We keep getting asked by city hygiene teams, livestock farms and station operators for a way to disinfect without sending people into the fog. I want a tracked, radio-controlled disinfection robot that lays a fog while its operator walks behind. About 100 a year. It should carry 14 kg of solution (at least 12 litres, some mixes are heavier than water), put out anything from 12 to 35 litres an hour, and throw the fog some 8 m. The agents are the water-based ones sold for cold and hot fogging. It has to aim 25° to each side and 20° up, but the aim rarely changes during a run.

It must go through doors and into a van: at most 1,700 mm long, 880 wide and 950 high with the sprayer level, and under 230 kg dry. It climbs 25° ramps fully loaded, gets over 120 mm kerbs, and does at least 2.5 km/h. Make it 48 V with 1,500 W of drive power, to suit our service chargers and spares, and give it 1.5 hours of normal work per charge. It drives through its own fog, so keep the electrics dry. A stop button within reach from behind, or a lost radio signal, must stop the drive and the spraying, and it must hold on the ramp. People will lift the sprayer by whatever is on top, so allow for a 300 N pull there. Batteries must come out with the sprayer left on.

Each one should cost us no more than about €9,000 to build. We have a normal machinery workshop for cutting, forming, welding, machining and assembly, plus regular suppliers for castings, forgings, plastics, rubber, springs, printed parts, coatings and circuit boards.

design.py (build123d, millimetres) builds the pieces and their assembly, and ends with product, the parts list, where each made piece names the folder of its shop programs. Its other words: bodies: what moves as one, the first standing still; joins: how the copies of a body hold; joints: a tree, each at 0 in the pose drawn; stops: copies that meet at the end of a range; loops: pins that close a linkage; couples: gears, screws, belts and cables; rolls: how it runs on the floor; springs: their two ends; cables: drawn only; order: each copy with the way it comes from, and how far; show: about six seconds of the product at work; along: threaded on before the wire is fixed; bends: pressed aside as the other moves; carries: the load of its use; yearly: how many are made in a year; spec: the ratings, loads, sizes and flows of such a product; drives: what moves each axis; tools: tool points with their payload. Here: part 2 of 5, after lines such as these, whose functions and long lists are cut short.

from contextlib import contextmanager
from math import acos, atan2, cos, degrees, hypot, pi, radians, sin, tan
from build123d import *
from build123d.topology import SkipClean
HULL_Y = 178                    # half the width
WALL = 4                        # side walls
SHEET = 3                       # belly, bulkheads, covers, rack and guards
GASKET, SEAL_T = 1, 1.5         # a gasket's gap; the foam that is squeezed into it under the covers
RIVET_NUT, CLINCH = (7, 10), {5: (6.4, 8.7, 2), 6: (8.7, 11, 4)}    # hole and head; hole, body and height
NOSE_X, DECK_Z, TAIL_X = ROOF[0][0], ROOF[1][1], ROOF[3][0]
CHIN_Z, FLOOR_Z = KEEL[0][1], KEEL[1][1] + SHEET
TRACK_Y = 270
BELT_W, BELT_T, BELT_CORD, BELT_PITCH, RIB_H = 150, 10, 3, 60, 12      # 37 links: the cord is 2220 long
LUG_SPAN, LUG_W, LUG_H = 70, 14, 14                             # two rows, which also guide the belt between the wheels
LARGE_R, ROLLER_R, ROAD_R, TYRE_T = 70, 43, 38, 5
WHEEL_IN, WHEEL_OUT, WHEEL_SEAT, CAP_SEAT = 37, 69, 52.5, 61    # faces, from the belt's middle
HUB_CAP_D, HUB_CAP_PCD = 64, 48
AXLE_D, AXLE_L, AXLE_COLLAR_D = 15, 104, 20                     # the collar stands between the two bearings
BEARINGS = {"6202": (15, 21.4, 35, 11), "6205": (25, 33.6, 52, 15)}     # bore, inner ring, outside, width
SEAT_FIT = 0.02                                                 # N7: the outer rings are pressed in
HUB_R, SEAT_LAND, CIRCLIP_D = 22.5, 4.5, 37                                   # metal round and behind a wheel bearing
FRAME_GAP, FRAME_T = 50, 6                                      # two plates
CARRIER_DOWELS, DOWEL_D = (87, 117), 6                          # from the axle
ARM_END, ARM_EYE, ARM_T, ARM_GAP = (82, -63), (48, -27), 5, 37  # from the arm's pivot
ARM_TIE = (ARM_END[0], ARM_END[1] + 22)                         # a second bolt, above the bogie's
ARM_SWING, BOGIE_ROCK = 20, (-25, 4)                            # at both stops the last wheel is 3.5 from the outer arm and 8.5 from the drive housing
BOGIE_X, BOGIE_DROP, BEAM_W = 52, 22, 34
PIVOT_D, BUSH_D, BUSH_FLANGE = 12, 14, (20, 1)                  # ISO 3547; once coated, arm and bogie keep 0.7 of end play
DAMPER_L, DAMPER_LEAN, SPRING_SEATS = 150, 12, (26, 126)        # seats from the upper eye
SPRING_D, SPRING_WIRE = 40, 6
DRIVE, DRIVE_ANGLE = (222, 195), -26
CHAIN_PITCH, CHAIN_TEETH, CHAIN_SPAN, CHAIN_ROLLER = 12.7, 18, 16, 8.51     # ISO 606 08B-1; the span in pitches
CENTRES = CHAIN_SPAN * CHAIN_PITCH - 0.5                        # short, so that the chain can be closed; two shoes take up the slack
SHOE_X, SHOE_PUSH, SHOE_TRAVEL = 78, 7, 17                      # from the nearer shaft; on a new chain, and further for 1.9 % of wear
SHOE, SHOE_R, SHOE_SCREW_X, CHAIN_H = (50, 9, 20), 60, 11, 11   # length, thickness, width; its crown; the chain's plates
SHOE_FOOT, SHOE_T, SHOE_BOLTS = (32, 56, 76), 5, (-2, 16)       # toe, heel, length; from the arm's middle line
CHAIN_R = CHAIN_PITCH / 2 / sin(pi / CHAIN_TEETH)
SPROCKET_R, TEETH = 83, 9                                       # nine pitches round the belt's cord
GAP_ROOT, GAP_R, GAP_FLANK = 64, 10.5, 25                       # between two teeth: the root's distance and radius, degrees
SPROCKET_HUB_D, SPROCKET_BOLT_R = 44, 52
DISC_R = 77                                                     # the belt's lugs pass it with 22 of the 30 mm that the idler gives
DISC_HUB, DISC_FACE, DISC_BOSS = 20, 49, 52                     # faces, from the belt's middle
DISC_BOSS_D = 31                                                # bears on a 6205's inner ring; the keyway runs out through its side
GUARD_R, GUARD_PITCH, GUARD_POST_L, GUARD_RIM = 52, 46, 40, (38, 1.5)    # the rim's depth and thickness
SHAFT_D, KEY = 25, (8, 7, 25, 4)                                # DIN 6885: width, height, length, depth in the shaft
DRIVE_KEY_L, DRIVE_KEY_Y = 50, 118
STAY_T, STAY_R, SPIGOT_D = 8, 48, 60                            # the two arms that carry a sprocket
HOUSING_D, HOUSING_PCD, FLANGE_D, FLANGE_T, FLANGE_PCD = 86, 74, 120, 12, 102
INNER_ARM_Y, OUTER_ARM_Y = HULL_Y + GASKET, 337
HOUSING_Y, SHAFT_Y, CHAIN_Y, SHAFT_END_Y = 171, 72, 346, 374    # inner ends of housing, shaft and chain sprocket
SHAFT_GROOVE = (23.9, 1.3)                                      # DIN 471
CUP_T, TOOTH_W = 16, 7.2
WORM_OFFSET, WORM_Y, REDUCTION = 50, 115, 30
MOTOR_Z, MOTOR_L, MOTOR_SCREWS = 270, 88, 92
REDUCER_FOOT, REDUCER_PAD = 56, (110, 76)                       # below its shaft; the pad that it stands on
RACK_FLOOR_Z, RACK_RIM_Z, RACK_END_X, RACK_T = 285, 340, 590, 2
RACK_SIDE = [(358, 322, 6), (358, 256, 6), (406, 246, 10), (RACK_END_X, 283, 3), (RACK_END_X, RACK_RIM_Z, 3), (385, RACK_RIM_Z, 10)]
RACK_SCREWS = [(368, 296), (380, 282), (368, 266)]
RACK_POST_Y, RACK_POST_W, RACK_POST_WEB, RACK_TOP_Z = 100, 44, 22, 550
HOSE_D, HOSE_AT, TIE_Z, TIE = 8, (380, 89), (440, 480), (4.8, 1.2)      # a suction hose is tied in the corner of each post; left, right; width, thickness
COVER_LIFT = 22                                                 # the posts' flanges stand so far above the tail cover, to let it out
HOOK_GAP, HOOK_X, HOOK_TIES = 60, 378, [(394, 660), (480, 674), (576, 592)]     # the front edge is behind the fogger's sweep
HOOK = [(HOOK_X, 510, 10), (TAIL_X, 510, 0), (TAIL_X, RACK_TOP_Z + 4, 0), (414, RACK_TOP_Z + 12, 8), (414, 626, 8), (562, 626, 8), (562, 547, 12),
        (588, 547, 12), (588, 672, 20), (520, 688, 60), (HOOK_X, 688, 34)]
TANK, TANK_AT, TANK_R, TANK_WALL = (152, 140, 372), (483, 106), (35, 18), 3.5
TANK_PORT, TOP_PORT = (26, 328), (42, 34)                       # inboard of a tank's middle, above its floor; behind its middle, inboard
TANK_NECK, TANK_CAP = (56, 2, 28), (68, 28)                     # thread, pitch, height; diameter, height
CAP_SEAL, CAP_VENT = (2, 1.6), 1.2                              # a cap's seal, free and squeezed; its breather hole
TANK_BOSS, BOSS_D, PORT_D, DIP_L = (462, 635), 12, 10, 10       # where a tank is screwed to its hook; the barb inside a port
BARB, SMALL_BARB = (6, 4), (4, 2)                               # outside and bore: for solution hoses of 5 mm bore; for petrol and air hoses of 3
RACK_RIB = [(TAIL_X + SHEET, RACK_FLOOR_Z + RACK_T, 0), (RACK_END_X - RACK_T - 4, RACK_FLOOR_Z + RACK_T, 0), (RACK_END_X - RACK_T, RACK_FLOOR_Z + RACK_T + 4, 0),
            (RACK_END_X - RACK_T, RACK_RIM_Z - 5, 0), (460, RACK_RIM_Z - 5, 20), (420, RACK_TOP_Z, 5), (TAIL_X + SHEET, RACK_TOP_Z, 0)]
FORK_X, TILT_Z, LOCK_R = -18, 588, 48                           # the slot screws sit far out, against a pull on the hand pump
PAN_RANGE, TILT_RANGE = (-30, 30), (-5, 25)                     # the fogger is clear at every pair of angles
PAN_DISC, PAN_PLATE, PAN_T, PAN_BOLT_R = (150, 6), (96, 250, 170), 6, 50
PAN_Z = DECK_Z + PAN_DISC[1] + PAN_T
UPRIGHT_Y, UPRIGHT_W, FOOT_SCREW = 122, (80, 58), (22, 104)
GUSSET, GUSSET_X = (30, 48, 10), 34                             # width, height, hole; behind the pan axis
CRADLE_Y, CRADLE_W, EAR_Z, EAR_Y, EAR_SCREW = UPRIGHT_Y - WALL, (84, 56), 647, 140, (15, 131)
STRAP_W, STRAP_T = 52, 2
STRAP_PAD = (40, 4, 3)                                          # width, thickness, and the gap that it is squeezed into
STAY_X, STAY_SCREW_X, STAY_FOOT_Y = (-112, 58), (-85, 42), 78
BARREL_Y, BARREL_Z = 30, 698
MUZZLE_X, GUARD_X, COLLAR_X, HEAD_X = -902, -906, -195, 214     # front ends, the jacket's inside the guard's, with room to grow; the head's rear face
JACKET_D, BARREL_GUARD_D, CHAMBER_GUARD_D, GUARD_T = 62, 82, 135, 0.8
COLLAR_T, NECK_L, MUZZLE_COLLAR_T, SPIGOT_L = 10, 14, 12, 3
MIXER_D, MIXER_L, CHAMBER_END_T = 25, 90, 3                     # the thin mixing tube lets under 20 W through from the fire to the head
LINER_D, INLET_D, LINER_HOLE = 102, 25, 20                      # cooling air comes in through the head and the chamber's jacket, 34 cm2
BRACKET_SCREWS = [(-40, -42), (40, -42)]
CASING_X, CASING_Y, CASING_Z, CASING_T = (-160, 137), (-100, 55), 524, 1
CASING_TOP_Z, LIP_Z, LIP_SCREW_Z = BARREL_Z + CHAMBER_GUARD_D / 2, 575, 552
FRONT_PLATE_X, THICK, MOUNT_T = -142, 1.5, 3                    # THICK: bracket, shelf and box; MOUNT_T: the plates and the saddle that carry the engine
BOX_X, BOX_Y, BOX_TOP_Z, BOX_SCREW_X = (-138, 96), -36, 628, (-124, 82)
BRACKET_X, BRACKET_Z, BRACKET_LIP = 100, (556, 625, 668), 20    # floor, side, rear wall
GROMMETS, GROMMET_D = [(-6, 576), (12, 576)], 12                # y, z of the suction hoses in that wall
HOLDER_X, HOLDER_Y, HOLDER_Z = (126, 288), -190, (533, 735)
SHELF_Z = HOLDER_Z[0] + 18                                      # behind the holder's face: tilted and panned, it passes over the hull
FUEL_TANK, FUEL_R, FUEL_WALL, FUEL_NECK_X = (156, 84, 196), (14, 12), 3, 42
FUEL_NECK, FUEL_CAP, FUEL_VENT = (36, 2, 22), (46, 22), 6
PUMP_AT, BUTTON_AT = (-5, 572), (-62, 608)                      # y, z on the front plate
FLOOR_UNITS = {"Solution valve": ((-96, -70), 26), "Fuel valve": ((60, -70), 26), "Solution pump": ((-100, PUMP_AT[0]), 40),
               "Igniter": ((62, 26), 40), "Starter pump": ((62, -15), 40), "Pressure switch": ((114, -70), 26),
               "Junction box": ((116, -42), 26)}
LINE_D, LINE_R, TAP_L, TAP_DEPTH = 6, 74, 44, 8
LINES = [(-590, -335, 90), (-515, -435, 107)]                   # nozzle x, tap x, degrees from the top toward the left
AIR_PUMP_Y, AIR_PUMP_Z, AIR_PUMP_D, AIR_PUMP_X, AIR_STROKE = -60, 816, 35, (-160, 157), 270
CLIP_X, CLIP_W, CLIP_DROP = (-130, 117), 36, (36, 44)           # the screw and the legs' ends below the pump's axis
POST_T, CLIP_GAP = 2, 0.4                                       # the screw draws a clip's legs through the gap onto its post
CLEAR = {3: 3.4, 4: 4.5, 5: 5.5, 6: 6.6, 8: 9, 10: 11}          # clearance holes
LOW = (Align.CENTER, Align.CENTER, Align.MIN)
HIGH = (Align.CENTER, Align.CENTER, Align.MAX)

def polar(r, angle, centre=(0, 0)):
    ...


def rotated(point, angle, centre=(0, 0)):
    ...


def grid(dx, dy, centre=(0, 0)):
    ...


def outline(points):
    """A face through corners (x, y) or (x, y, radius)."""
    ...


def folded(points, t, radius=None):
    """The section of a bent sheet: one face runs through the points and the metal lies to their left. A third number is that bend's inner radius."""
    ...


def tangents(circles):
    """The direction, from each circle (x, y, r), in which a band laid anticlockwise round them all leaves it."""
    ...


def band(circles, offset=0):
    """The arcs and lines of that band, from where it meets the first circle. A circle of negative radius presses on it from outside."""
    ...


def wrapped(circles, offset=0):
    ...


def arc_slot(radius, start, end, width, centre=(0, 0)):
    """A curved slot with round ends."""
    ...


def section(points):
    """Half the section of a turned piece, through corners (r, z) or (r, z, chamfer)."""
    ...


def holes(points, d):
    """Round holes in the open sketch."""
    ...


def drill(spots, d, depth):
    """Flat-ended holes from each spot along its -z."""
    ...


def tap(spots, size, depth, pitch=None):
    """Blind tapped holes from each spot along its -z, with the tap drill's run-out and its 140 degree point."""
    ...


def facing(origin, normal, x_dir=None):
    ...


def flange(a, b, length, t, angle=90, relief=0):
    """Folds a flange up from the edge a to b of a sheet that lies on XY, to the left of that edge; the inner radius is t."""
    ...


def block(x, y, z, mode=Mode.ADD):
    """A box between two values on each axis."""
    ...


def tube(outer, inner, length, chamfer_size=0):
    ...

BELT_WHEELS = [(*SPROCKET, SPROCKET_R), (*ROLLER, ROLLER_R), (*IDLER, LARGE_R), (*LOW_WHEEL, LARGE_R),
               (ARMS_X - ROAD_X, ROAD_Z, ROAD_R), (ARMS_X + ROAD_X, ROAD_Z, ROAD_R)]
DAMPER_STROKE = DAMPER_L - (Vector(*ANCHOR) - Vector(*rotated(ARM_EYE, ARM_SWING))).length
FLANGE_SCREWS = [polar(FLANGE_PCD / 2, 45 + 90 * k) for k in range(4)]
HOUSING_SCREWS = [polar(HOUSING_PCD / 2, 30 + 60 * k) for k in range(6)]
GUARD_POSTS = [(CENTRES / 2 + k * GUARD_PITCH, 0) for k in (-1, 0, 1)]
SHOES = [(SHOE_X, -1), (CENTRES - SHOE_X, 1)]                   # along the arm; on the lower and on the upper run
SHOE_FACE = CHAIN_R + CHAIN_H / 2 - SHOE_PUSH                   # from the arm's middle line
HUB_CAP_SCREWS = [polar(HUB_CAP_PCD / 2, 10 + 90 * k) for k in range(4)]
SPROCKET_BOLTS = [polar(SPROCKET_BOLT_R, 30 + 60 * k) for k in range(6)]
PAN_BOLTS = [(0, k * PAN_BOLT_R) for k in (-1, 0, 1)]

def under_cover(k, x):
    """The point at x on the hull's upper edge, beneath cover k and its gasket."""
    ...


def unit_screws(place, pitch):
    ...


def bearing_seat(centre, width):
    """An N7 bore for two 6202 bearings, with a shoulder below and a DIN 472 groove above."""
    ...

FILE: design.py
# ================================================================ suspension
def make_arm_plate():
    first, last = (270 + angle for angle in BOGIE_ROCK)
    with BuildPart() as part:
        with BuildSketch():
            add(wrapped([(0, 0, 14), (*polar(BOGIE_DROP, first, ARM_END), 7.5), (*polar(BOGIE_DROP, last, ARM_END), 7.5), (*ARM_END, 14), (*ARM_TIE, 11)]))
            holes([(0, 0)], BUSH_D)
            holes([ARM_END, ARM_TIE, ARM_EYE], 8.2)
            add(arc_slot(BOGIE_DROP, first, last, 6.3, ARM_END), mode=Mode.SUBTRACT)
        extrude(amount=ARM_T / 2, both=True)
    return part.part


def make_bogie_beam():
    with BuildPart() as part:
        extrude(wrapped([(0, 0, 15), (-BOGIE_X, -BOGIE_DROP, HUB_R), (BOGIE_X, -BOGIE_DROP, HUB_R)]), BEAM_W / 2, both=True)
        for k in (-1, 1):
            bearing_seat((k * BOGIE_X, -BOGIE_DROP), BEAM_W)
        drill([Pos(0, 0, BEAM_W / 2)], BUSH_D, BEAM_W)
        drill([Pos(0, -BOGIE_DROP, BEAM_W / 2)], DOWEL_D, BEAM_W)
    return part.part


def make_arm_sleeve():
    return tube(PIVOT_D - 0.05, 8.2, ARM_GAP, 0.4)


def make_frame_sleeve():
    return tube(PIVOT_D - 0.05, 8.2, FRAME_GAP, 0.4)


def make_flanged_bush():
    rim, t = BUSH_FLANGE[0] / 2, BUSH_FLANGE[1]
    with BuildPart() as part:
        revolve(section([(PIVOT_D / 2, -ARM_T), (BUSH_D / 2, -ARM_T, 0.3), (BUSH_D / 2, 0), (rim, 0), (rim, t), (PIVOT_D / 2, t)]), Axis.Z)
    return part.part


def damper_eye(z, width):
    with Locations(Pos(0, 0, z) * Rot(90, 0, 0)):
        Cylinder(10, 18)
        Cylinder(8, width - 0.3)
        Cylinder(PIVOT_D / 2, width, mode=Mode.SUBTRACT)


def make_damper_body():
    seat = SPRING_SEATS[0]
    with BuildPart() as part:
        revolve(section([(0, 7), (7, 7), (7, 13), (12.5, 16), (12.5, seat - 6), (20, seat - 6), (20, seat), (12.5, seat), (12.5, 90), (4, 90),
                         (4, 40), (0, 40)]), Axis.Z)
        damper_eye(0, FRAME_GAP)
    return part.part


def make_damper_rod():
    seat, bumper = SPRING_SEATS[1], 90 + DAMPER_STROKE
    with BuildPart() as part:
        revolve(section([(0, 66), (3.97, 66), (3.97, bumper), (9, bumper), (12, seat), (18, seat), (18, seat + 4), (7, seat + 8), (7, DAMPER_L - 7),
                         (0, DAMPER_L - 7)]), Axis.Z)
        damper_eye(DAMPER_L, ARM_GAP)
    return part.part


def make_spring():
    return tube(SPRING_D, SPRING_D - 2 * SPRING_WIRE, SPRING_SEATS[1] - SPRING_SEATS[0])


# ================================================================ wheels
def axle_journal(width):
    """From the collar to the end, in a carrier of this width: k5 in the bearing, f7 in the wheel."""
    r, land = AXLE_D / 2, width / 2 - SEAT_LAND
    return [(r, land - BEARINGS["6202"][3]), (r, land), (r - 0.02, land + 2), (r - 0.02, AXLE_L / 2)]


def axle(width):
    journal = axle_journal(width)
    half = [(AXLE_COLLAR_D / 2, journal[0][1], 0.3), *journal[:-1], (*journal[-1], 0.5), (0, AXLE_L / 2)]
    with BuildPart() as part:
        revolve(section([(r, -z, *more) for r, z, *more in half[::-1]] + half), Axis.Z)
        tap([Pos(0, 0, AXLE_L / 2), Rot(180, 0, 0) * Pos(0, 0, AXLE_L / 2)], 8, 17)
    return part.part


def make_axle():
    return axle(FRAME_GAP)


def make_bogie_axle():
    return axle(BEAM_W)


def wheel_back(radius, width):
    """From the bore, over the boss that bears on the inner ring, to the rim's outer edge."""
    boss = width / 2 - SEAT_LAND
    return [(AXLE_D / 2, WHEEL_SEAT, 0.3), (AXLE_D / 2, boss, 0.3), (10, boss, 0.3), (10, WHEEL_IN - 4), (14, WHEEL_IN), (radius, WHEEL_IN, 2), (radius, WHEEL_OUT, 2)]


POCKETS, POCKET = [polar(47, 40 * k + 20) for k in range(9)], (26, 19)  # in the back of a large wheel


def capped_wheel(radius, dish):
    with BuildPart() as part:
        revolve(section([*wheel_back(radius, FRAME_GAP), (dish + 2, WHEEL_OUT), (dish, CAP_SEAT), (15, CAP_SEAT), (15, WHEEL_SEAT)]), Axis.Z)
        tap([Pos(*screw, CAP_SEAT) for screw in HUB_CAP_SCREWS], 4, 9)
    return part.part


def make_large_wheel():
    with BuildPart() as part:
        add(capped_wheel(LARGE_R, 52))
        drill([Pos(*pocket, WHEEL_IN) * Rot(180, 0, 0) for pocket in POCKETS], *POCKET)
    return part.part


def make_top_roller():
    return capped_wheel(ROLLER_R, HUB_CAP_D / 2 + 1)


def make_road_wheel():
    with BuildPart() as part:
        revolve(section([*wheel_back(ROAD_R - TYRE_T, BEAM_W), (26, WHEEL_OUT), (18, WHEEL_SEAT)]), Axis.Z)
    return part.part


def make_tyre():
    with BuildPart() as part:
        revolve(section([(ROAD_R - TYRE_T, WHEEL_IN), (ROAD_R, WHEEL_IN, 1.5), (ROAD_R, WHEEL_OUT, 1.5), (ROAD_R - TYRE_T, WHEEL_OUT)]), Axis.Z)
    return part.part


def make_hub_cap():
    with BuildPart() as part:
        with BuildSketch():
            Circle(HUB_CAP_D / 2)
            holes(HUB_CAP_SCREWS, CLEAR[4])
        extrude(amount=SHEET)
    return part.part


def make_circlip():
    with BuildPart() as part:  # DIN 472, 35 x 1.5
        with BuildSketch():
            Circle(CIRCLIP_D / 2)
            Circle(15.3, mode=Mode.SUBTRACT)
            with Locations((17, 0)):
                Rectangle(8, 9, mode=Mode.SUBTRACT)
        extrude(amount=1.5)
    return part.part


def belt_stations(shift):
    """Places at even steps along the belt's cord, x along it and y inward; the first lies opposite a tooth of the sprocket."""
    edges = band(BELT_WHEELS, BELT_CORD)
    length = sum(edge.length for edge in edges)
    count = round(length / BELT_PITCH)
    start = radians((DRIVE_ANGLE - tangents(BELT_WHEELS)[-1]) % 360) * (SPROCKET_R + BELT_CORD)
    stations = []
    for k in range(count):
        s = (start + (k + shift) * length / count) % length
        for edge in edges:
            if s <= edge.length:
                stations.append(facing(edge @ (s / edge.length), (0, 0, 1), edge % (s / edge.length)))
                break
            s -= edge.length
    return stations


def make_track_belt():
    skin = BELT_CORD - BELT_T
    with BuildPart() as rib:
        with BuildSketch(Plane.XY.offset(-BELT_W / 2)):
            Polygon((-13, skin + 3), (-6, skin - RIB_H), (6, skin - RIB_H), (13, skin + 3), align=None)
        extrude(amount=BELT_W)
        with BuildSketch(Plane.XY.offset(-20)):
            Polygon((-20, skin + 3), (-13, skin - RIB_H), (13, skin - RIB_H), (20, skin + 3), align=None)
        extrude(amount=40)
        chamfer(rib.edges().filter_by(Axis.X).group_by(Axis.Y)[0].filter_by(lambda e: abs(e.center().Z) > 70), 7)
    with BuildPart() as lug:
        with BuildSketch(Plane.XY.offset(-LUG_SPAN / 2), Plane.XY.offset(LUG_SPAN / 2 - LUG_W)):
            Polygon((-14, BELT_CORD - 2), (14, BELT_CORD - 2), (7, BELT_CORD + LUG_H), (-7, BELT_CORD + LUG_H), align=None)
        extrude(amount=LUG_W)
    with BuildPart() as part:
        with BuildSketch():
            add(wrapped(BELT_WHEELS, BELT_T))
            add(wrapped(BELT_WHEELS), mode=Mode.SUBTRACT)
        extrude(amount=BELT_W / 2, both=True)
        with Locations(*belt_stations(0.5)):
            add([rib.part, *lug.solids()])
    return part.part


# ================================================================ drives (z runs outboard from the robot's middle)
BEARING_Y = OUTER_ARM_Y - BEARINGS["6205"][3]                   # inner face of both outer bearings
SPROCKET_SHAFT_Y = INNER_ARM_Y + STAY_T
DISC_KEY_Y = [TRACK_Y + k * (DISC_HUB + DISC_BOSS) / 2 for k in (-1, 1)]
CHAIN_KEY_Y = CHAIN_Y + 0.5 + KEY[2] / 2
KEYWAY_TO = SHAFT_D / 2 + 3.3                                   # DIN 6885, in a hub


def keyway(z, length):
    """A closed keyway on the +x side of a shaft."""
    with Locations(facing((SHAFT_D / 2 - KEY[3], 0, z), (1, 0, 0), (0, 0, 1))):
        add(make_key(length), mode=Mode.SUBTRACT)


def hub_keyway(z):
    block((0, KEYWAY_TO), (-KEY[0] / 2, KEY[0] / 2), z, Mode.SUBTRACT)


def make_key(length=KEY[2]):
    with BuildPart() as part:
        with BuildSketch():
            SlotOverall(length, KEY[0])
        extrude(amount=KEY[1])
    return part.part


def make_drive_key():
    return make_key(DRIVE_KEY_L)


def make_drive_housing():
    flange_y, end, seat, spigot = INNER_ARM_Y + STAY_T, OUTER_ARM_Y + STAY_T, (BEARINGS["6205"][2] - SEAT_FIT) / 2, SPIGOT_D / 2 - 0.1
    shoulder = HOUSING_Y + BEARINGS["6205"][3]
    with BuildPart() as part:
        revolve(section([(seat, HOUSING_Y, 0.5), (spigot, HOUSING_Y, 0.5), (spigot, flange_y), (FLANGE_D / 2, flange_y, 0.5),
                         (FLANGE_D / 2, flange_y + FLANGE_T, 1), (HOUSING_D / 2, flange_y + FLANGE_T), (HOUSING_D / 2, OUTER_ARM_Y, 0.5),
                         (spigot, OUTER_ARM_Y), (spigot, end, 0.5), (seat, end, 0.5), (seat, BEARING_Y), (23, BEARING_Y), (23, shoulder), (seat, shoulder)]), Axis.Z)
        drill([Pos(*screw, flange_y + FLANGE_T) for screw in FLANGE_SCREWS], CLEAR[8], FLANGE_T)
        tap([Pos(*screw, OUTER_ARM_Y) for screw in HOUSING_SCREWS], 6, 14)
    return part.part


def make_housing_gasket():
    with BuildPart() as part:
        with BuildSketch():
            Circle(FLANGE_D / 2)
            holes([(0, 0)], SPIGOT_D + 1)
            holes(FLANGE_SCREWS, CLEAR[8])
        extrude(amount=GASKET)
    return part.part


def make_drive_shaft():
    r, shoulder, end = SHAFT_D / 2, HOUSING_Y + BEARINGS["6205"][3], SHAFT_END_Y - 0.5
    root, groove = SHAFT_GROOVE[0] / 2, HOUSING_Y - SHAFT_GROOVE[1]
    with BuildPart() as part:
        revolve(section([(0, SHAFT_Y), (r, SHAFT_Y, 1), (r, groove), (root, groove), (root, HOUSING_Y), (r, HOUSING_Y), (r, shoulder), (15, shoulder, 0.5),
                         (15, BEARING_Y, 0.5), (r, BEARING_Y), (r, end, 0.5), (0, end)]), Axis.Z)
        tap([Pos(0, 0, end)], 8, 17)
        keyway(DRIVE_KEY_Y, DRIVE_KEY_L)
        keyway(CHAIN_KEY_Y, KEY[2])
    return part.part


def make_shaft_clip():
    with BuildPart() as part:  # DIN 471, 25 x 1.2
        with BuildSketch():
            Circle(14.9)
            Circle(SHAFT_GROOVE[0] / 2, mode=Mode.SUBTRACT)
            with Locations((13, 0)):
                Rectangle(8, 3, mode=Mode.SUBTRACT)
        extrude(amount=-1.2)
    return part.part


def make_sprocket_shaft():
    r, start, end = SHAFT_D / 2, SPROCKET_SHAFT_Y + 0.5, SHAFT_END_Y - 0.5
    with BuildPart() as part:
        revolve(section([(0, start), (r, start, 0.5), (r, end, 0.5), (0, end)]), Axis.Z)
        tap([Pos(0, 0, end), facing((0, 0, start), (0, 0, -1))], 8, 17)
        for y in (*DISC_KEY_Y, CHAIN_KEY_Y):
            keyway(y, KEY[2])
    return part.part


def make_inner_arm():
    with BuildPart() as part:
        with BuildSketch():
            add(wrapped([(0, 0, FLANGE_D / 2), (CENTRES, 0, STAY_R)]))
            holes([(0, 0), (CENTRES, 0)], SPIGOT_D)
            holes(FLANGE_SCREWS, CLEAR[8])
            holes([(CENTRES + x, y) for x, y in HOUSING_SCREWS], CLEAR[6])
        extrude(amount=STAY_T / 2, both=True)
    return part.part


def make_outer_arm():
    with BuildPart() as part:
        with BuildSketch():
            add(wrapped([(0, 0, STAY_R), (CENTRES, 0, STAY_R)]))
            holes([(0, 0), (CENTRES, 0)], SPIGOT_D)
            holes([(end + x, y) for end in (0, CENTRES) for x, y in HOUSING_SCREWS], CLEAR[6])
            holes(GUARD_POSTS, 6)
            holes([(x, -run * across) for x, run in SHOES for across in SHOE_BOLTS], 8)
        extrude(amount=STAY_T / 2, both=True)
    return part.part


def make_chain_guard():
    with BuildPart() as part:
        with BuildSketch():
            add(wrapped([(0, 0, GUARD_R), (CENTRES, 0, GUARD_R)]))
            holes(GUARD_POSTS, CLEAR[6])
        extrude(amount=SHEET / 2, both=True)
    return part.part


def make_guard_rim():
    wheels = [(0, 0, GUARD_R), (CENTRES, 0, GUARD_R)]
    with BuildPart() as part:
        with BuildSketch():
            add(wrapped(wheels))
            add(wrapped(wheels, -GUARD_RIM[1]), mode=Mode.SUBTRACT)
            with Locations((CENTRES / 2, -GUARD_R)):
                Rectangle(0.4, 10, mode=Mode.SUBTRACT)  # the seam, below
        extrude(amount=GUARD_RIM[0] / 2, both=True)
    return part.part


def make_bearing_cup():
    seat, spigot = (BEARINGS["6205"][2] - SEAT_FIT) / 2, SPIGOT_D / 2 - 0.1
    with BuildPart() as part:
        revolve(section([(seat, -CUP_T, 0.5), (HOUSING_D / 2, -CUP_T, 1), (HOUSING_D / 2, 0, 0.5), (spigot, 0), (spigot, STAY_T, 0.5), (22, STAY_T, 0.5),
                         (22, 0), (seat, 0)]), Axis.Z)
        drill([Pos(*screw) for screw in HOUSING_SCREWS], 6, CUP_T)
    return part.part


def make_sprocket_disc():
    r, hub = SHAFT_D / 2 + 0.01, SPROCKET_HUB_D / 2 - 0.05
    with BuildPart() as part:
        revolve(section([(r, DISC_HUB, 0.5), (hub, DISC_HUB, 1), (hub, WHEEL_IN), (DISC_R, WHEEL_IN, 2), (DISC_R, DISC_FACE, 2), (DISC_BOSS_D / 2, DISC_FACE),
                         (DISC_BOSS_D / 2, DISC_BOSS), (r, DISC_BOSS)]), Axis.Z)
        drill([Pos(*bolt, DISC_FACE) for bolt in SPROCKET_BOLTS[::2]], 8.2, DISC_FACE - WHEEL_IN)
        drill([Pos(*bolt, DISC_FACE) for bolt in SPROCKET_BOLTS[1::2]], 8, DISC_FACE - WHEEL_IN)
        hub_keyway((DISC_HUB, DISC_BOSS))
    return part.part


def make_toothed_wheel():
    apex, bore = (GAP_ROOT + GAP_R - GAP_R / sin(radians(GAP_FLANK)), 0), SPROCKET_HUB_D / 2
    with BuildPart() as part:
        revolve(section([(bore, -WHEEL_IN, 1), (SPROCKET_R, -WHEEL_IN, 1), (SPROCKET_R, WHEEL_IN, 1), (bore, WHEEL_IN, 1)]), Axis.Z)
        with BuildSketch():
            with PolarLocations(0, TEETH, 180 / TEETH):
                add(outline([(*apex, GAP_R), polar(50, -GAP_FLANK, apex), polar(50, GAP_FLANK, apex)]))
            with Locations(*SPROCKET_BOLTS):
                Circle(4.1)
        extrude(amount=WHEEL_IN, both=True, mode=Mode.SUBTRACT)
    return part.part


def make_seal_sleeve():
    return tube(32, SHAFT_D + 0.1, CHAIN_Y - OUTER_ARM_Y, 0.5)


def make_shaft_sleeve():
    return tube(32, SHAFT_D + 0.1, TRACK_Y - DISC_BOSS - SPROCKET_SHAFT_Y - BEARINGS["6205"][3], 0.5)


def make_hub_spacer():
    """Takes the shaft's clamping force past the plastic wheel."""
    return tube(SPROCKET_HUB_D - 0.2, 32, 2 * DISC_HUB, 0.5)


def make_end_washer():
    with BuildPart() as part:
        with BuildSketch():
            Circle(16)
            holes([(0, 0)], 8.4)
        extrude(amount=SHEET)
    return part.part


def make_lip_seal():
    with BuildPart() as part:  # DIN 3760, 32 x 52 x 7
        revolve(section([(16, 1), (18, 1), (18, 5), (24, 5), (24, 0), (26, 0), (26, 7), (16, 7)]), Axis.Z)
    return part.part


def make_chain_sprocket():
    length = SHAFT_END_Y - CHAIN_Y
    with BuildPart() as part:
        with BuildSketch(Plane.XY.offset(length - TOOTH_W)):
            Circle(CHAIN_R + 2.7)
            with PolarLocations(CHAIN_R, CHAIN_TEETH, 90):
                Circle(CHAIN_ROLLER / 2 + 0.05, mode=Mode.SUBTRACT)
                Polygon((-1.5, -3.9), (4, -5.9), (4, 5.9), (-1.5, 3.9), align=None, mode=Mode.SUBTRACT)
        extrude(amount=TOOTH_W)
        Cylinder(28, length, align=LOW)
        drill([Pos(0, 0, length)], SHAFT_D + 0.02, length)
        hub_keyway((0, length))
    return part.part


def make_chain():
    lower, upper = ((x, run * (SHOE_FACE + SHOE_R), -SHOE_R - CHAIN_H / 2) for x, run in SHOES)
    wheels = [(0, 0, CHAIN_R), lower, (CENTRES, 0, CHAIN_R), upper]
    rollers = [polar(CHAIN_R, start + 360 / CHAIN_TEETH * k, (x, 0)) for x, start in ((0, 90), (CENTRES, -90)) for k in range(CHAIN_TEETH // 2 + 1)]
    edges = band(wheels)
    rollers += [Wire(run) @ ((k - 0.25) / (CHAIN_SPAN - 0.5)) for run in (edges[1:4], edges[5:]) for k in range(1, CHAIN_SPAN)]
    with BuildPart() as part:
        with BuildSketch(Plane.XY.offset(3.9), Plane.XY.offset(-7.4)):
            add(wrapped(wheels, CHAIN_H / 2))
            add(wrapped(wheels, -CHAIN_H / 2), mode=Mode.SUBTRACT)
        extrude(amount=3.5)
        with Locations(*rollers):
            Cylinder(CHAIN_ROLLER / 2, 9)
    return part.part


# A shoe and its bracket: x along the chain, y from the bracket's flange toward the chain, z outboard from the outer arm
SHOE_Z = SHAFT_END_Y - TOOTH_W / 2 - OUTER_ARM_Y - STAY_T
SHOE_SCREWS, SHOE_SINK = [facing((k * SHOE_SCREW_X, 0, SHOE_Z), (0, 1, 0)) for k in (-1, 1)], 5
SHOE_SLOT = [SHOE_FACE + SHOE[1] + across for across in SHOE_BOLTS]


def make_chain_shoe():
    half, height, width = SHOE[0] / 2, SHOE[1], SHOE[2]
    with BuildPart() as part:
        with BuildSketch(Plane.XY.offset(SHOE_Z - width / 2)):
            with Locations((0, height - SHOE_R)):
                Circle(SHOE_R)
            Rectangle(2 * half, height + 1, align=(Align.CENTER, Align.MIN), mode=Mode.INTERSECT)
        extrude(amount=width)
        drill([screw * Pos(0, 0, height) for screw in SHOE_SCREWS], 8.5, SHOE_SINK)
        drill([screw * Pos(0, 0, height) for screw in SHOE_SCREWS], CLEAR[4], height)
    return part.part


def make_shoe_bracket():
    toe, heel, length = SHOE_FOOT[0] / 2, SHOE_FOOT[1] / 2, SHOE_FOOT[2] - SHOE_T
    with BuildPart() as part:
        with BuildSketch():
            add(outline([(-heel, -SHOE_T), (heel, -SHOE_T), (heel, 18, 3), (toe, 18, 3), (toe, length, 6), (-toe, length, 6), (-toe, 18, 3), (-heel, 18, 3)]))
            with Locations((0, (sum(SHOE_SLOT) - SHOE_TRAVEL) / 2)):
                SlotCenterToCenter(SHOE_SLOT[1] - SHOE_SLOT[0] + SHOE_TRAVEL, CLEAR[8], 90, mode=Mode.SUBTRACT)
        extrude(amount=SHOE_T)
        flange((-heel, -SHOE_T), (heel, -SHOE_T), SHOE_Z + SHOE[2] / 2, SHOE_T)
        drill(SHOE_SCREWS, 4, SHOE_T)
    return part.part


# The reducer and its motor stand about the output axis: x toward the tail, y up, z across
WORM = facing((-WORM_OFFSET, 0, 0), (0, 1, 0), (1, 0, 0))
MOTOR_UP, REDUCER_HALF = MOTOR_Z - DRIVE[1], HULL_Y - WALL - WORM_Y


def reducer(side):
    """A size 50 worm reducer whose output flange lies toward +z or -z."""
    face = facing((0, 0, side * REDUCER_HALF), (0, 0, side), (1, 0, 0))
    with BuildPart() as part:
        with BuildSketch():
            add(outline([(-82, -REDUCER_FOOT, 10), (58, -REDUCER_FOOT, 25), (58, 58, 25), (-82, 58, 5)]))
        extrude(amount=43, both=True)
        with Locations(face):
            Cylinder(FLANGE_D / 2 - 2, 18, align=HIGH)
        with Locations(WORM * Pos(0, 0, MOTOR_UP)):
            Cylinder(36, 20, align=HIGH)
            Box(108, 108, 10, align=HIGH)
        Cylinder(42, 22.2, mode=Mode.SUBTRACT)
        Cylinder(20, 2 * REDUCER_HALF, mode=Mode.SUBTRACT)
        drill([WORM * Pos(0, 0, MOTOR_UP)], 26, MOTOR_UP + 45)
        drill([face], SPIGOT_D, 5)
        drill([Pos(*rotated(screw, DRIVE_ANGLE)) * face for screw in FLANGE_SCREWS], 8, 17)
        drill([WORM * Pos(*screw, MOTOR_UP) for screw in grid(MOTOR_SCREWS, MOTOR_SCREWS)], 6, 10)
    return part.part


def make_left_reducer():
    return reducer(1)


def make_right_reducer():
    return reducer(-1)


def make_reducer_pad():
    """Holds a gearmotor at the height of its shaft until the drive housing's spigot and screws take it."""
    with BuildPart() as part:
        with BuildSketch():
            RectangleRounded(*REDUCER_PAD, 8)
        extrude(amount=DRIVE[1] - REDUCER_FOOT - FLOOR_Z)
    return part.part


def make_worm_wheel():
    bore = SHAFT_D / 2 + 0.01
    with BuildPart() as part:
        revolve(section([(bore, -45, 1), (19.97, -45), (19.97, -11), (38, -11), (38, 11), (19.97, 11), (19.97, 45), (bore, 45, 1)]), Axis.Z)
        hub_keyway((-45, 45))
    return part.part


def make_worm():
    with BuildPart() as part:
        revolve(section([(0, -44.9), (12.97, -44.9), (12.97, -34), (11.5, -34), (11.5, 36), (12.97, 36), (12.97, MOTOR_UP - 0.1), (7, MOTOR_UP - 0.1),
                         (7, MOTOR_UP - 32), (0, MOTOR_UP - 32)]), Axis.Z)
        block((0, 9.3), (-2.5, 2.5), (MOTOR_UP - 32, MOTOR_UP), Mode.SUBTRACT)
    return part.part


def make_motor():
    with BuildPart() as part:
        with BuildSketch():
            RectangleRounded(108, 108, 8)
            holes(grid(MOTOR_SCREWS, MOTOR_SCREWS), CLEAR[6])
        extrude(amount=8)
        Cylinder(52, MOTOR_L, align=LOW)
        drill([Pos(0, 0, MOTOR_L - 10)], 56, MOTOR_L - 22)
        drill([Pos(0, 0, MOTOR_L)], 15, MOTOR_L)
    return part.part


def make_motor_rotor():
    with BuildPart() as part:
        revolve(section([(0, -30), (6.99, -30, 0.5), (6.99, 0), (7.47, 0), (7.47, 13), (27.5, 13), (27.5, MOTOR_L - 11), (7.47, MOTOR_L - 11),
                         (7.47, MOTOR_L + 18), (0, MOTOR_L + 18)]), Axis.Z)
        block((0, 9), (-2.5, 2.5), (-28, -6))
    return part.part


def make_brake():
    with BuildPart() as part:
        revolve(section([(8, 0), (42, 0), (42, 22, 2), (8, 22)]), Axis.Z)
    return part.part


# ================================================================ rack and tanks
def make_rack_side():
    with BuildPart() as part:
        with BuildSketch():
            add(outline(RACK_SIDE))
            holes(RACK_SCREWS, CLEAR[6])
            with Locations((464, 304), (464, 324)):
                SlotOverall(58, 10, mode=Mode.SUBTRACT)
            with Locations((540, 311)):
                RectangleRounded(46, 28, 7, mode=Mode.SUBTRACT)
        extrude(amount=SHEET / 2, both=True)
    return part.part


def make_rack_tray():
    with BuildPart() as part:
        extrude(Plane.XZ * folded([(TAIL_X + SHEET, RACK_FLOOR_Z), (RACK_END_X, RACK_FLOOR_Z), (RACK_END_X, RACK_RIM_Z)], RACK_T), HULL_Y, both=True)
        with BuildSketch(Plane.YZ.offset(RACK_END_X)):
            with Locations(*[(side * (125 + y), z) for side in (-1, 1) for y, z in ((-18, 328), (18, 328), (0, 316), (-18, 304), (18, 304))]):
                SlotOverall(24, 6)
        extrude(amount=-RACK_T, mode=Mode.SUBTRACT)
        drill([Pos(TANK_AT[0], side * 20, RACK_FLOOR_Z + RACK_T) for side in (-1, 1)], 16, RACK_T)  # drains
    return part.part


def make_rack_back():
    post, foot = RACK_POST_Y, RACK_RIM_Z - 8
    with BuildPart() as part:
        with BuildSketch():
            add(outline([(-HULL_Y, RACK_FLOOR_Z - 4), (HULL_Y, RACK_FLOOR_Z - 4), (HULL_Y, foot - 12), (post - 8, foot - 12), (post - 8, foot), (post, foot),
                         (post, RACK_TOP_Z), (-post, RACK_TOP_Z), (-post, foot), (8 - post, foot), (8 - post, foot - 12), (-HULL_Y, foot - 12)]))
            with Locations((0, 422)):
                RectangleRounded(2 * (post - RACK_POST_WEB), 164, 15, mode=Mode.SUBTRACT)
        extrude(amount=SHEET)
        flange((post, foot), (post, RACK_TOP_Z), RACK_POST_W, SHEET)
        flange((-post, RACK_TOP_Z), (-post, foot), RACK_POST_W, SHEET)
        rise = under_cover(2, TAIL_X + SHEET - RACK_POST_W)[1] + 2 * SHEET + GASKET + COVER_LIFT
        extrude(Plane.YZ * outline([(foot, 3 * SHEET), (foot + 2 * SHEET, 3 * SHEET), (rise, RACK_POST_W), (foot, RACK_POST_W)]), post, both=True, mode=Mode.SUBTRACT)
    return part.part


def make_rack_rib():
    with BuildPart() as part:
        extrude(outline(RACK_RIB), SHEET / 2, both=True)
    return part.part


def make_tank_hook():
    with BuildPart() as part:
        with BuildSketch():
            add(outline(HOOK))
            holes(HOOK_TIES, CLEAR[5])
            with Locations((448, 652), (528, 650)):
                SlotOverall(66, 14, mode=Mode.SUBTRACT)
            with Locations((HOOK_X + 18, 600)):
                SlotOverall(60, 12, 90, mode=Mode.SUBTRACT)
            with Locations(TANK_BOSS):
                SlotOverall(10, CLEAR[6], 90, mode=Mode.SUBTRACT)
        extrude(amount=SHEET / 2, both=True)
    return part.part


def make_cable_tie():
    """Round a post of the rack and its hose."""
    back, post, edge = TAIL_X + SHEET, RACK_POST_Y, 0.1
    corners = [(back - RACK_POST_W, post, edge), (back - RACK_POST_W, post - SHEET, edge), (*HOSE_AT, HOSE_D / 2), (TAIL_X, post - RACK_POST_WEB, edge),
               (back, post - RACK_POST_WEB, edge), (back - 2 * SHEET, post - 2 * SHEET, 2 * SHEET + edge)]
    with BuildPart() as part:  # drawn without its head
        with BuildSketch():
            add(wrapped(corners, TIE[1]))
            add(wrapped(corners), mode=Mode.SUBTRACT)
        extrude(amount=TIE[0] / 2, both=True)
    return part.part


def make_stop_plate():
    with BuildPart() as part:
        with BuildSketch():
            Rectangle(HOOK_GAP, HOOK_GAP)
            holes([(0, 0)], 22.3)  # IEC 60947-5-1 mounting hole
        extrude(amount=-SHEET)
    return part.part


def flask(size, radii, inset=0):
    """A box with rounded corners and rounded shoulders, standing on z = 0."""
    with BuildPart() as part:
        with BuildSketch(Plane.XY.offset(inset)):
            RectangleRounded(size[0] - 2 * inset, size[1] - 2 * inset, radii[0] - inset)
        extrude(amount=size[2] - 2 * inset)
        fillet(part.edges().group_by(Axis.Z)[0] + part.edges().group_by(Axis.Z)[-1], radii[1] - inset)
    return part.part


def neck_hole(neck):
    return neck[0] - 6


def tank_ports(side):
    """The outlet in front, and the port of the hose that links the tanks: behind the right one, on top of the left."""
    outlet, behind = (facing((end * TANK[0] / 2, -side * TANK_PORT[0], TANK_PORT[1]), (end, 0, 0)) for end in (-1, 1))
    return [outlet, behind if side > 0 else Pos(*TOP_PORT, TANK[2])]


def tank_boss(side):
    return facing((TANK_BOSS[0] - TANK_AT[0], -side * TANK[1] / 2, TANK_BOSS[1] - RACK_FLOOR_Z - RACK_T), (0, -side, 0))


FUEL_PORT = Pos(-FUEL_NECK_X, 0, FUEL_TANK[2])


def tank(side):
    with BuildPart() as part:
        add(flask(TANK, TANK_R))
        add(flask(TANK, TANK_R, TANK_WALL), mode=Mode.SUBTRACT)
        drill([Pos(0, 0, TANK[2])], neck_hole(TANK_NECK), 6)
        drill(tank_ports(side), PORT_D, 6)
        drill([tank_boss(side)], BOSS_D, 6)
    return part.part


def make_left_tank():
    return tank(-1)


def make_right_tank():
    return tank(1)


def make_fuel_tank():
    with BuildPart() as part:
        add(flask(FUEL_TANK, FUEL_R))
        add(flask(FUEL_TANK, FUEL_R, FUEL_WALL), mode=Mode.SUBTRACT)
        drill([Pos(FUEL_NECK_X, 0, FUEL_TANK[2])], neck_hole(FUEL_NECK), 6)
        drill([FUEL_PORT], PORT_D, 6)
    return part.part


def neck(size):
    """A threaded neck, spin-welded into its tank."""
    r, pitch, height, pilot = size[0] / 2, size[1], size[2], neck_hole(size) / 2 - 0.1
    with BuildPart() as part:
        revolve(section([(pilot - 3, -3), (pilot, -3, 0.5), (pilot, 0), (r + 4, 0), (r + 4, 3), (r - 1.5, 3), (r - 1.5, 3 + 2 * pitch), (r, 3 + 2 * pitch),
                         (r, height, 1.5), (pilot - 3, height)]), Axis.Z)
    return part.part


def cap(size, thread, vent):
    """A knurled cap with a hole in its middle; z = 0 is the face that bears on its seal."""
    r, bore, rim = size[0] / 2, thread[0] / 2, 4 - size[1]
    with BuildPart() as part:
        revolve(section([(vent / 2, 0), (bore + 0.3, 0), (bore + 0.3, -4), (bore, -4), (bore, rim), (r, rim, 0.5), (r, 4, 2.5), (vent / 2, 4)]), Axis.Z)
    return part.part


def make_tank_neck():
    return neck(TANK_NECK)


def make_fuel_neck():
    return neck(FUEL_NECK)


def make_tank_cap():
    return cap(TANK_CAP, TANK_NECK, CAP_VENT)


def make_fuel_cap():
    return cap(FUEL_CAP, FUEL_NECK, FUEL_VENT)


def make_vent_valve():
    """Shut against petrol at any lean; it lets air in as the tank empties, and relieves a hot tank."""
    r = FUEL_VENT / 2
    with BuildPart() as part:
        revolve(section([(0, -5), (r - 1, -5), (r + 0.7, -1), (r + 0.7, 0), (r, 0), (r, 4), (r + 3, 4), (r + 3, 5.5, 1), (0, 5.5)]), Axis.Z)
    return part.part


def make_tank_seal():
    return tube(TANK_NECK[0], neck_hole(TANK_NECK) - 6, CAP_SEAL[0])


def make_fuel_seal():
    return tube(FUEL_NECK[0], neck_hole(FUEL_NECK) - 6, CAP_SEAL[0])

def hose_fitting(barb):
    r, bore, pilot = barb[0] / 2, barb[1] / 2, PORT_D / 2 - 0.1
    with BuildPart() as part:
        revolve(section([(bore, -DIP_L), (r, -DIP_L, 0.5), (r, -4), (pilot, -3), (pilot, 0), (8, 0), (8, 3), (r, 3), (r, 12, 0.5), (bore, 12)]), Axis.Z)
    return part.part


def make_tank_fitting():
    return hose_fitting(BARB)


def make_fuel_fitting():
    return hose_fitting(SMALL_BARB)


def make_tank_boss():
    pilot, flange_t = BOSS_D / 2 - 0.1, TANK_AT[1] - TANK[1] / 2 - HOOK_GAP / 2 - SHEET
    with BuildPart() as part:
        revolve(section([(0, -13), (pilot, -13, 1), (pilot, 0), (10, 0), (10, flange_t, 1), (3, flange_t), (3, -11), (0, -11)]), Axis.Z)
    return part.part


# ================================================================ fork (about the pan axis, at true heights)
def make_pan_disc():
    with BuildPart() as part:
        with BuildSketch():
            Circle(PAN_DISC[0] / 2)
            holes(PAN_BOLTS, 8)
        extrude(amount=PAN_DISC[1])
    return part.part


def make_pan_plate():
    with BuildPart() as part:
        with BuildSketch():
            RectangleRounded(*PAN_PLATE[:2], 8)
            Circle(PAN_PLATE[2] / 2)
            holes([(0, 0)], 8.3)
            for middle in (90, 270):
                add(arc_slot(PAN_BOLT_R, middle + PAN_RANGE[0], middle + PAN_RANGE[1], 8.3), mode=Mode.SUBTRACT)
            for middle in (0, 180):
                add(arc_slot(PAN_BOLT_R + 12, middle - 30, middle + 30, 8.3), mode=Mode.SUBTRACT)
            holes(grid(2 * FOOT_SCREW[0], 2 * FOOT_SCREW[1]), 6)
        extrude(amount=-PAN_T)
    return part.part


def upright(side):
    """The fork's leg, in the side view; its lock slot leans the way that the tilt needs."""
    foot, top = UPRIGHT_W[0] / 2, UPRIGHT_W[1] / 2
    with BuildPart() as part:
        with BuildSketch():
            add(outline([(-foot, PAN_Z), (foot, PAN_Z), (foot, PAN_Z + 25, 20), (top, TILT_Z - 50, 60), (top, TILT_Z + top, top), (-top, TILT_Z + top, top),
                         (-top, TILT_Z - 50, 60), (-foot, PAN_Z + 25, 20)]))
            holes([(0, TILT_Z)], 8.3)
            add(arc_slot(LOCK_R, *sorted(270 - side * angle for angle in TILT_RANGE), 8.3, (0, TILT_Z)), mode=Mode.SUBTRACT)
        extrude(amount=WALL)
        flange((-foot, PAN_Z), (foot, PAN_Z), 34, WALL)
        drill([facing((k * FOOT_SCREW[0], PAN_Z, UPRIGHT_Y - FOOT_SCREW[1]), (0, -1, 0)) for k in (-1, 1)], CLEAR[6], WALL)
    return part.part


def make_left_upright():
    return upright(-1)


def make_right_upright():
    return upright(1)


def make_foot_gusset():
    """Stands in the corner between an upright and its foot; x runs inboard."""
    width, height, hole = GUSSET
    with BuildPart() as part:
        with BuildSketch():
            add(outline([(WALL + 1, 0), (width, 0), (width, height / 2, 12), (WALL, height), (0, height), (0, WALL + 1)]))
            holes([(width / 2, height / 3)], hole)
        extrude(amount=WALL / 2, both=True)
    return part.part


EAR_SCREWS = grid(2 * EAR_SCREW[0], 2 * EAR_SCREW[1])
STAY_FOOT_SCREWS = [(k * 22, STAY_FOOT_Y) for k in (-1, 1)]


def make_cradle():
    half = [(CRADLE_Y, CASING_Z - SHEET), (CRADLE_Y, EAR_Z - SHEET), (EAR_Y, EAR_Z - SHEET)]
    wide, narrow = CRADLE_W[0] / 2, CRADLE_W[1] / 2
    with BuildPart() as part:
        extrude(Plane.YZ * folded([(-y, z) for y, z in half[::-1]] + half, SHEET), wide, both=True)
        for k in (-1, 1):
            shoulder = outline([(k * wide, TILT_Z - 15), (k * narrow, TILT_Z + 30), (k * narrow, EAR_Z), (k * wide, EAR_Z)])
            extrude(Plane.XZ * shoulder, EAR_Y, both=True, mode=Mode.SUBTRACT)
        drill([facing((0, CRADLE_Y, z), (0, 1, 0)) for z in (TILT_Z, TILT_Z - LOCK_R)], 8.2, 2 * CRADLE_Y)
        drill([Pos(*screw, EAR_Z) for screw in EAR_SCREWS] + [Pos(*screw, CASING_Z) for screw in STAY_FOOT_SCREWS], CLEAR[5], SHEET)
    return part.part


def make_strap():
    half = [(CRADLE_Y - SHEET, CASING_TOP_Z + STRAP_PAD[2]), (CRADLE_Y - SHEET, EAR_Z), (EAR_Y, EAR_Z)]
    with BuildPart() as part:
        extrude(Plane.YZ * folded([(-y, z) for y, z in half[::-1]] + half, STRAP_T), STRAP_W / 2, both=True)
        drill([Pos(*screw, EAR_Z + STRAP_T) for screw in EAR_SCREWS], CLEAR[5], STRAP_T)
    return part.part


def make_strap_pad():
    with BuildPart() as part:
        with BuildSketch():
            RectangleRounded(STRAP_PAD[0], 2 * (CRADLE_Y - 8), 4)
        extrude(amount=STRAP_PAD[1])
    return part.part


def make_cradle_stay():
    front, rear = (x - FORK_X for x in STAY_X)
    foot = CRADLE_W[0] / 2
    with BuildPart() as part:
        with BuildSketch():
            add(outline([(-rear, CASING_Z, 4), (-front, CASING_Z, 4), (-front, LIP_Z, 4), (-rear, LIP_Z, 4)]))
            holes([(FORK_X - x, LIP_SCREW_Z) for x in STAY_SCREW_X], CLEAR[5])
        extrude(amount=SHEET)
        flange((-foot, CASING_Z), (foot, CASING_Z), 34, SHEET, relief=4)
        drill([facing((x, CASING_Z, y - CASING_Y[1]), (0, -1, 0)) for x, y in STAY_FOOT_SCREWS], CLEAR[5], SHEET)
    return part.part


# ================================================================ fogger casing (in the robot's frame)
LIP_SCREWS = [facing((x, CASING_Y[1], LIP_SCREW_Z), (0, 1, 0)) for x in (*BOX_SCREW_X, *STAY_SCREW_X)]
INSIDE_Y, INSIDE_Z = (CASING_Y[0] + CASING_T, CASING_Y[1] - CASING_T), CASING_Z + CASING_T


def round_barrel(r, angle):
    """y and z of a point beside the barrel, so many degrees from the top toward the left."""
    return polar(r, 90 + angle, (BARREL_Y, BARREL_Z))


def make_casing():
    left, right = CASING_Y
    with BuildPart() as part:
        profile = folded([(AIR_PUMP_Y - POST_T / 2, CASING_TOP_Z), (left, CASING_TOP_Z), (left, CASING_Z), (right, CASING_Z), (right, LIP_Z)], CASING_T)
        extrude(Plane.YZ.offset(CASING_X[0]) * profile, HOLDER_X[1] - CASING_X[0], dir=(1, 0, 0))
        block((CASING_X[1], HOLDER_X[1]), CASING_Y, (CASING_Z, SHELF_Z), Mode.SUBTRACT)
        block((CASING_X[1], HOLDER_X[1]), (left + 5, right), (CASING_Z, LIP_Z), Mode.SUBTRACT)
        block((CASING_X[1], HOLDER_X[1]), CASING_Y, (HOLDER_Z[1], AIR_PUMP_Z), Mode.SUBTRACT)
        drill(LIP_SCREWS, CLEAR[5], CASING_T)
        drill([Pos(*hole, INSIDE_Z) for unit in FLOOR_UNITS.values() for hole in unit_screws(*unit)], CLEAR[4], CASING_T)
    return part.part


def make_pump_post():
    """A rib down the casing's wall, whose flange rises to a clip of the pump. x is the robot's y, and y its z."""
    wall, face, roof, eye = INSIDE_Y[0], AIR_PUMP_Y + POST_T / 2, CASING_TOP_Z - CASING_T, AIR_PUMP_Z - CLIP_DROP[0]
    with BuildPart() as part:
        extrude(outline([(wall, INSIDE_Z, 2), (wall + 15, INSIDE_Z), (wall + 15, 640, 20), (face - 8, roof - 40), (face, roof - 40), (face, roof), (wall, roof, 2)]), POST_T)
        flange((face, roof - 40), (face, roof), CLIP_W + 2 * POST_T, POST_T)
        block((face - POST_T, face), (roof, eye + 7), (3 * POST_T, CLIP_W + 2 * POST_T))
        drill([facing((face, eye, CLIP_W / 2 + 2 * POST_T), (1, 0, 0))], CLEAR[4], POST_T)
    return part.part


def make_front_plate():
    (left, right), r = INSIDE_Y, CHAMBER_GUARD_D / 2 + 0.5
    with BuildPart() as part:
        with BuildSketch():
            add(outline([(left, INSIDE_Z, 3), (right, INSIDE_Z, 3), (right, BRACKET_Z[1] - 15, 10), (BARREL_Y + 50, BRACKET_Z[1] + 8, 6), (BARREL_Y + 50, BARREL_Z),
                         (BARREL_Y - r, BARREL_Z), (BARREL_Y - r, BARREL_Z + 20, 3), (left, BARREL_Z + 20)]))
            holes([(BARREL_Y, BARREL_Z)], 2 * r)
            holes([PUMP_AT], 51)
            holes([BUTTON_AT], 12.2)
            holes([round_barrel(LINE_R, line[2]) for line in LINES], LINE_D + 0.5)
        extrude(amount=MOUNT_T)
    return part.part


def make_engine_bracket():
    (left, right), (floor, side, _) = INSIDE_Y, BRACKET_Z
    with BuildPart() as part:
        block((BRACKET_X, HEAD_X), INSIDE_Y, (0, THICK))
        flange((BRACKET_X, left), (HEAD_X, left), BRACKET_LIP, THICK)
        flange((HEAD_X, right), (BRACKET_X, right), side - floor, THICK)
    return part.part


def make_engine_plate():
    """Closes the bracket's end, welded to its floor and both its sides; two ears hold the engine's head beside the air inlets."""
    (left, right), (floor, side, top), ear = INSIDE_Y, BRACKET_Z, BRACKET_SCREWS[1][0] + 12
    with BuildPart() as part:
        with BuildSketch():
            add(outline([(left, floor), (right, floor), (right, side, 6), (BARREL_Y + ear, side + 20, 10), (BARREL_Y + ear, top, 5), (BARREL_Y - ear, top, 5),
                         (BARREL_Y - ear, floor + 2 * BRACKET_LIP, 20), (BARREL_Y - ear - BRACKET_LIP, floor + BRACKET_LIP, 20), (left, floor + BRACKET_LIP)]))
            holes([(BARREL_Y, BARREL_Z)], LINER_D - 6)
            holes([(BARREL_Y + y, BARREL_Z + z) for y, z in BRACKET_SCREWS], CLEAR[6])
            holes(GROMMETS, GROMMET_D)
        extrude(amount=MOUNT_T)
    return part.part


def make_grommet():
    r = GROMMET_D / 2
    with BuildPart() as part:
        revolve(section([(4, -2), (r - 0.5, -2), (r + 1, -0.5), (r + 1, 0), (r, 0), (r, MOUNT_T), (r + 2, MOUNT_T), (r + 2, MOUNT_T + 2, 1), (4, MOUNT_T + 2)]), Axis.Z)
    return part.part


def make_tank_holder():
    half, height, depth = (HOLDER_X[1] - HOLDER_X[0]) / 2, HOLDER_Z[1] - HOLDER_Z[0], CASING_Y[0] - HOLDER_Y
    with BuildPart() as part:
        with BuildSketch():
            Rectangle(2 * half, height, align=(Align.CENTER, Align.MIN))
            for k in (-1, 1):
                with Locations(*[(k * 42, 26 + 19 * row) for row in range(9)]):
                    SlotOverall(40, 7, k * 45, mode=Mode.SUBTRACT)
            with Locations((0, 52), (0, 142)):
                SlotOverall(82, 14, 90, mode=Mode.SUBTRACT)  # level windows
        extrude(amount=CASING_T)
        flange((half, 0), (half, height), depth, CASING_T)
        flange((-half, height), (-half, 0), depth, CASING_T)
        rise = SHELF_Z - HOLDER_Z[0]
        extrude(Plane.YZ.offset(-half) * outline([(0, 5), (rise, 5 + rise), (rise, depth), (0, depth)]), CASING_T, mode=Mode.SUBTRACT)
    return part.part


def make_tank_shelf():
    with BuildPart() as part:
        with BuildSketch():
            RectangleRounded(HOLDER_X[1] - HOLDER_X[0] - 2 * CASING_T, CASING_Y[0] - HOLDER_Y - CASING_T, 2)
            holes([(0, 0)], 10)  # drain
        extrude(amount=THICK)
    return part.part


def make_control_box():
    right = INSIDE_Y[1]
    with BuildPart() as part:
        profile = folded([(right, INSIDE_Z + 2), (right, BOX_TOP_Z), (BOX_Y, BOX_TOP_Z), (BOX_Y, BOX_TOP_Z - 25)], THICK)
        extrude(Plane.YZ.offset(BOX_X[0]) * profile, BOX_X[1] - BOX_X[0], dir=(1, 0, 0))
        drill(LIP_SCREWS, CLINCH[5][0], CASING_T + THICK)
    return part.part


def floor_unit_holes(name):
    drill([facing((*hole, 0), (0, 0, -1)) for hole in unit_screws((0, 0), FLOOR_UNITS[name][1])], 4, 9)


def make_solution_pump():
    up = PUMP_AT[1] - INSIDE_Z
    with BuildPart() as part:
        revolve(Plane((0, 0, up), (0, 1, 0), (1, 0, 0)) * section([(0, -98), (8, -98), (8, -95), (25, -95, 4), (25, 14), (27, 14), (27, 40), (0, 40)]),
                Axis((0, 0, up), (1, 0, 0)))
        Box(56, 30, up - 15, align=LOW)
        floor_unit_holes("Solution pump")
    return part.part


def make_igniter():
    with BuildPart() as part:
        Box(56, 38, 32, align=LOW)
        with Locations((14, 0, 32)):
            Cylinder(6, 12, align=LOW)
        floor_unit_holes("Igniter")
    return part.part


def make_starter_pump():
    with BuildPart() as part:
        Box(52, 20, 16, align=LOW)
        with Locations((0, 0, 26)):
            Cylinder(14, 60, rotation=(0, 90, 0))
        floor_unit_holes("Starter pump")
    return part.part


def solenoid_valve(name):
    with BuildPart() as part:
        Box(40, 22, 24, align=LOW)
        with Locations((0, 0, 24)):
            Cylinder(10.5, 32, align=LOW)
        floor_unit_holes(name)
    return part.part


def make_solution_valve():
    return solenoid_valve("Solution valve")


def make_fuel_valve():
    return solenoid_valve("Fuel valve")


def make_pressure_switch():
    with BuildPart() as part:
        Box(38, 24, 11, align=LOW)
        Cylinder(12, 24, align=LOW)
        floor_unit_holes("Pressure switch")
    return part.part


def make_junction_box():
    with BuildPart() as part:
        Box(38, 28, 26, align=LOW)
        floor_unit_holes("Junction box")
    return part.part


def make_start_button():
    with BuildPart() as part:
        revolve(section([(0, -18), (6, -18), (6, 0), (8.5, 0), (8.5, 8), (9.5, 10), (9.5, 24, 3), (0, 24)]), Axis.Z)
    return part.part


# ================================================================ pulse-jet (z runs back along the barrel, x is up, y is the robot's left)
def radial(r, angle, z):
    return facing((*polar(r, angle), z), (*polar(1, angle), 0), (0, 0, 1))


def on_head(point):
    """A point given to the right of the barrel and above it."""
    return point[1], -point[0]


HEAD_FRONT = HEAD_X - COLLAR_T
MIXER_X = HEAD_FRONT - SPIGOT_L - MIXER_L
